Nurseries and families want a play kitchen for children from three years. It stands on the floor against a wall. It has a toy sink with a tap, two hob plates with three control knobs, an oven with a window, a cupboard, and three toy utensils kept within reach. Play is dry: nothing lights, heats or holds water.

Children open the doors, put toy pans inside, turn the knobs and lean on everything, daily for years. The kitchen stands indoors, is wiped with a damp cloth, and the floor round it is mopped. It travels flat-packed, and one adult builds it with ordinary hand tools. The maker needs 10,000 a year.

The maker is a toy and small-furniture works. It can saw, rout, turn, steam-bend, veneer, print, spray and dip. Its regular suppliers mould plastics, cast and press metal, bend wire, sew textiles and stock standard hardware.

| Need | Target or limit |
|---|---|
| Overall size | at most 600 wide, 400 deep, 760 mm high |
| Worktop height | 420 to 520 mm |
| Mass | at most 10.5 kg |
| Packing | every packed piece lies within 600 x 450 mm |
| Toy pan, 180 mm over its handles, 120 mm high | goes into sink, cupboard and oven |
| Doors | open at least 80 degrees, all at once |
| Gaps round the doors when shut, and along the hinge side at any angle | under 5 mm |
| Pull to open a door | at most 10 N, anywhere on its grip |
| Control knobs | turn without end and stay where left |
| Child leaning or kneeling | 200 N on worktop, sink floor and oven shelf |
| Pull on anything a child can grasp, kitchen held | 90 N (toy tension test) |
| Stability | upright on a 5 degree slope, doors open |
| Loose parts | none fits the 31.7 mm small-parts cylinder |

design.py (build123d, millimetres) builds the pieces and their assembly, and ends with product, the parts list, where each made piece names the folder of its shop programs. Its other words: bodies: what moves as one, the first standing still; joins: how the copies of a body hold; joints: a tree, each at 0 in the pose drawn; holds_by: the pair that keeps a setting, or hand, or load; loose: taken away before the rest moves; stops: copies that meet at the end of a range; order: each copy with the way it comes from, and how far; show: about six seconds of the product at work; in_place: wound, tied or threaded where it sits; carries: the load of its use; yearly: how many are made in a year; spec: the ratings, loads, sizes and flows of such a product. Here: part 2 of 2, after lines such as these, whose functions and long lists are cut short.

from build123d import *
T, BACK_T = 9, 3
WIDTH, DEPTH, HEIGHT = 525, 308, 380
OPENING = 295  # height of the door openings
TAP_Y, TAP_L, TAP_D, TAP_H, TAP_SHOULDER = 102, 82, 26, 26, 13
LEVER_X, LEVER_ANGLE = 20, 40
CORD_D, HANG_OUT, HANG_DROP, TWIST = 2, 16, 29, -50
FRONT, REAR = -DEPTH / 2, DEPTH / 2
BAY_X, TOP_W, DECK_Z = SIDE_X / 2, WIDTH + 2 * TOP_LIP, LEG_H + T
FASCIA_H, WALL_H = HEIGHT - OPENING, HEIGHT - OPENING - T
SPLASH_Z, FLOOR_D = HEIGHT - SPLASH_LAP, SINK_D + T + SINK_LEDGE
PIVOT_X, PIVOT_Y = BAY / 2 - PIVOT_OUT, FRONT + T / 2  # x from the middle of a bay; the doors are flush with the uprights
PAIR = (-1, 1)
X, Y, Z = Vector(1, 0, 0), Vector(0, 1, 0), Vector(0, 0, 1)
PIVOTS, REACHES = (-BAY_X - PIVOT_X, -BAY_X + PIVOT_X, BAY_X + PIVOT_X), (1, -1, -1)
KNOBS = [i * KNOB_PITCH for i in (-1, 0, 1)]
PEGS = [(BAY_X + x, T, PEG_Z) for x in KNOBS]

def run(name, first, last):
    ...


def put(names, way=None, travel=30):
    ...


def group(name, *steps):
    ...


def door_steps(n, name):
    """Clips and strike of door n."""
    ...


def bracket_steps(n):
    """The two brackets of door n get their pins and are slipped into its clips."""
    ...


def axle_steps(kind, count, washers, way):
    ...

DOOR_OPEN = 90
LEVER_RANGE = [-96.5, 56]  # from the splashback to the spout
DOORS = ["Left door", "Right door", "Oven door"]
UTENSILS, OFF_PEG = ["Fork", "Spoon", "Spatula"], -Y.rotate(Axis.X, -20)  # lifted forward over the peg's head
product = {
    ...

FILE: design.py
    "joins": [
        # Glue seats are masked while the pieces are coated
        ["Spout-1", "Tap base-1", "glue"], ["Nozzle-1", "Spout-1", "glue"], ["Cleat-1", "Worktop-1", "glue"],
        *[["Handle bar-1", f"Handle block-{n}", "glue"] for n in (1, 2)],
        *[[f"Basin wall-{n}", "Basin wall-3", "glue"] for n in (1, 2)],
        *[[f"Basin wall-{n}", "Basin floor-1", "glue"] for n in (1, 2, 3)],
        *[[f"Pivot pin-{n}", f"Hinge bracket-{n}", "press"] for n in range(1, 7)],
        *[[f"Axle screw-{n}", f"Control knob-{n}", "glue"] for n in (1, 2, 3)],  # each is driven home on its sleeve, with a drop in the pilot hole
        *[[f"Lever screw-{n}", "Tap base-1", "glue"] for n in (1, 2)],
        *[[f"Cord loop-{n}", f"{name}-1", "linked"] for n, name in enumerate(UTENSILS, 1)],
    ],
    "joints": [
        # A door is held shut by its magnet, and swings free once it is open
        *[{"name": name.lower(), "type": "hinge", "on": "carcass", "moves": name.lower(), "at": [x, PIVOT_Y, DECK_Z], "axis": [0, 0, -reach], "range": [0, DOOR_OPEN], "holds_by": "hand"}
          for name, x, reach in zip(DOORS, PIVOTS, REACHES)],
        *[{"name": f"knob {n}", "type": "hinge", "on": "carcass", "moves": f"knob {n}", "at": [BAY_X + x, FRONT, DECK_Z + OPENING + FASCIA_H / 2], "axis": [0, 1, 0],
           "holds_by": [f"Felt washer-{n}", f"Control knob-{n}"]} for n, x in enumerate(KNOBS, 1)],
        *[{"name": f"lever {n}", "type": "hinge", "on": "carcass", "moves": f"lever {n}", "at": [-BAY_X + i * LEVER_X, TAP_Y, DECK_Z + HEIGHT + T + TAP_H], "axis": [0, 0, -i],
           "range": LEVER_RANGE, "holds_by": [f"Felt washer-{n + 3}", f"Tap lever-{n}"]} for n, i in enumerate(PAIR, 1)],
        # A utensil swings free on its cord and is lifted off by any path; the slide is one of them
        *[{"name": name.lower(), "type": "slide", "on": "carcass", "moves": name.lower(), "at": [x, REAR - HANG_OUT, DECK_Z + SPLASH_Z + z],
           "axis": list(OFF_PEG), "range": [0, 70], "loose": True} for name, (x, y, z) in zip(UTENSILS, PEGS)],
    ],
    "stops": [
        *[{"joint": name.lower(), "at": 0, "between": [f"Strike-{n}", f"Magnetic catch-{n}"]} for n, name in enumerate(DOORS[:2], 1)],
        {"joint": "oven door", "at": 0, "between": ["Oven door-1", "Oven shelf-1"]},
        # Steel meets steel; each bracket's tall leg and rear screw pass the moment to the upright
        *[{"joint": name.lower(), "at": DOOR_OPEN, "between": [f"Hinge clip-{k}", f"Hinge bracket-{k}"]} for n, name in enumerate(DOORS, 1) for k in (2 * n - 1, 2 * n)],
        *[{"joint": f"lever {n}", "at": end, "between": [f"Tap lever-{n}", other]} for n in (1, 2) for end, other in zip(LEVER_RANGE, ("Splashback-1", "Spout-1"))],
    ],
    "order": [
        put(["Base-1"]),
        group("middle", put(["Divider-1"]), put(["Magnetic catch-3"], X), put(run("Plate screw", 19, 20), X), put(["Back-1"], Y), put(run("Short screw", 1, 2), Y)),
        put(["@middle"], Z), put(run("Long screw", 9, 10), -Z),
        group("basin", put(["Basin floor-1"]), put(["Basin wall-3"], Z), put(run("Basin wall", 1, 2), Z), put(run("Long screw", 1, 6), -Z),
              put(run("Magnetic catch", 1, 2), -Z), put(run("Plate screw", 15, 18), -Z)),
        put(["@basin"], -X), put(run("Long screw", 19, 20), X),
        put(["Oven shelf-1"], X), put(run("Long screw", 21, 22), -X),
        put(["Left side-1"], -X), put(run("Long screw", 7, 8), -Z), put(["Apron-1"], -Y), put(run("Long screw", 13, 14), -Y),
        group("controls", put(["Fascia-1"]), put(run("Dowel", 5, 6), -X), put(run("Dowel", 7, 8), X),
              put(run("Felt washer", 1, 3), -Y), put(run("Control knob", 1, 3), -Y), *axle_steps("Axle", 3, run("Knob washer", 1, 3), Y)),
        put(["@controls"], X), put(["Right side-1"], X), put(run("Long screw", 23, 25), X), put(run("Long screw", 11, 12), -Z),
        *[step for n in (1, 2, 3, 4) for step in (
            group(f"leg {n}", put([f"Leg-{n}"]), put([f"Leg insert-{n}", f"Dowel-{n}"], Z)), put([f"@leg {n}"], -Z), put([f"Leg bolt-{n}"], Z))],
        *[group(name.lower(), *door_steps(n, name), put([f"Door knob-{n}"], -Y), put([f"Stout screw-{n}"], Y), *bracket_steps(n)) for n, name in enumerate(DOORS[:2], 1)],
        group("handle", put(["Handle bar-1"]), put(["Handle block-1"], -X), put(["Handle block-2"], X)),
        group("oven door", *door_steps(3, "Oven door"), put(["Window pane-1"], Y), put(run("Plate screw", 7, 14), Y), put(["@handle"], -Y), put(run("Stout screw", 3, 4), Y), *bracket_steps(3)),
        # Each door slides into the standing carcass with its brackets, and is swung open to screw them to the upright;
        # the screws' way is given with the door shut, through the open top
        *[step for n, (name, reach) in enumerate(zip(DOORS, REACHES)) for step in (
            put([f"@{name.lower()}"], -Y, 60), {"put": run("Plate screw", 4 * n + 27, 4 * n + 30), "path": [[20 * reach, 0, 0], [0, 250, 0], [0, 0, 400]]})],
        group("spout", put(["Spout-1"]), put(["Nozzle-1"], -Z)),
        group("tap", put(["Tap base-1"]), put(["@spout"], -Y), put(run("Felt washer", 4, 5), Z), put(run("Tap lever", 1, 2), Z), *axle_steps("Lever", 2, run("Knob washer", 4, 5), Z)),
        group("worktop", put(["Worktop-1"]), put(run("Hob", 1, 2), Z), put(run("Short screw", 3, 6), -Z), put(["@tap"], Z), put(run("Stout screw", 5, 6), -Z),
              put(["Cleat-1"], -Z), put(run("Long screw", 28, 29), -Z)),
        put(run("Dowel", 9, 10), Z), put(["@worktop"], Z), put(run("Long screw", 15, 16), Z), put(run("Long screw", 26, 27), X),
        group("splashback", put(["Splashback-1"]), put(run("Peg", 1, 3), -Y), put(run("Stout screw", 7, 9), Y)),
        put(["@splashback"], Y, 40), put(run("Splash screw", 1, 3) + run("Long screw", 17, 18), Y, 45),
        *[step for n, way in ((1, -X), (2, X)) for step in (put([f"Wall bracket-{n}"], way), put(run("Plate screw", 2 * n + 37, 2 * n + 38), way))],
        *[step for n, name in enumerate(UTENSILS, 1) for step in (
            group(name, put([f"{name}-1"]), {"put": [f"Cord loop-{n}"], "in_place": "tied"}), put([f"@{name}"], OFF_PEG, 40))],
    ],
    "show": [
        {"move": {"knob 1": 120, "knob 2": 240, "knob 3": 180}, "seconds": 1},
        {"move": {"oven door": DOOR_OPEN}, "seconds": 1.2},
        {"move": {"lever 1": -40, "lever 2": -40, "spoon": 70}, "seconds": 1},
        {"move": {"left door": DOOR_OPEN, "right door": DOOR_OPEN}, "seconds": 1.2},
        {"move": {"left door": 0, "right door": 0, "oven door": 0, "lever 1": 0, "lever 2": 0, "spoon": 0, "knob 1": 0, "knob 2": 0, "knob 3": 0}, "seconds": 1.8},
    ],
    "carries": [{"on": ["Worktop-1"], "newtons": 200}, {"on": ["Oven shelf-1"], "newtons": 20}],

    "spec": {"size": [565, 356, 685], "grams": 9250,
             "loads": [{"on": copy, "newtons": 90, "way": [0, -1, 0]} for copy in ("Control knob-2", "Door knob-1", "Handle bar-1", "Peg-2", "Spout-1")]
             + [{"on": copy, "newtons": 200, "way": [0, 0, -1]} for copy in ("Basin floor-1", "Oven shelf-1")]},  # a child leans or kneels
}
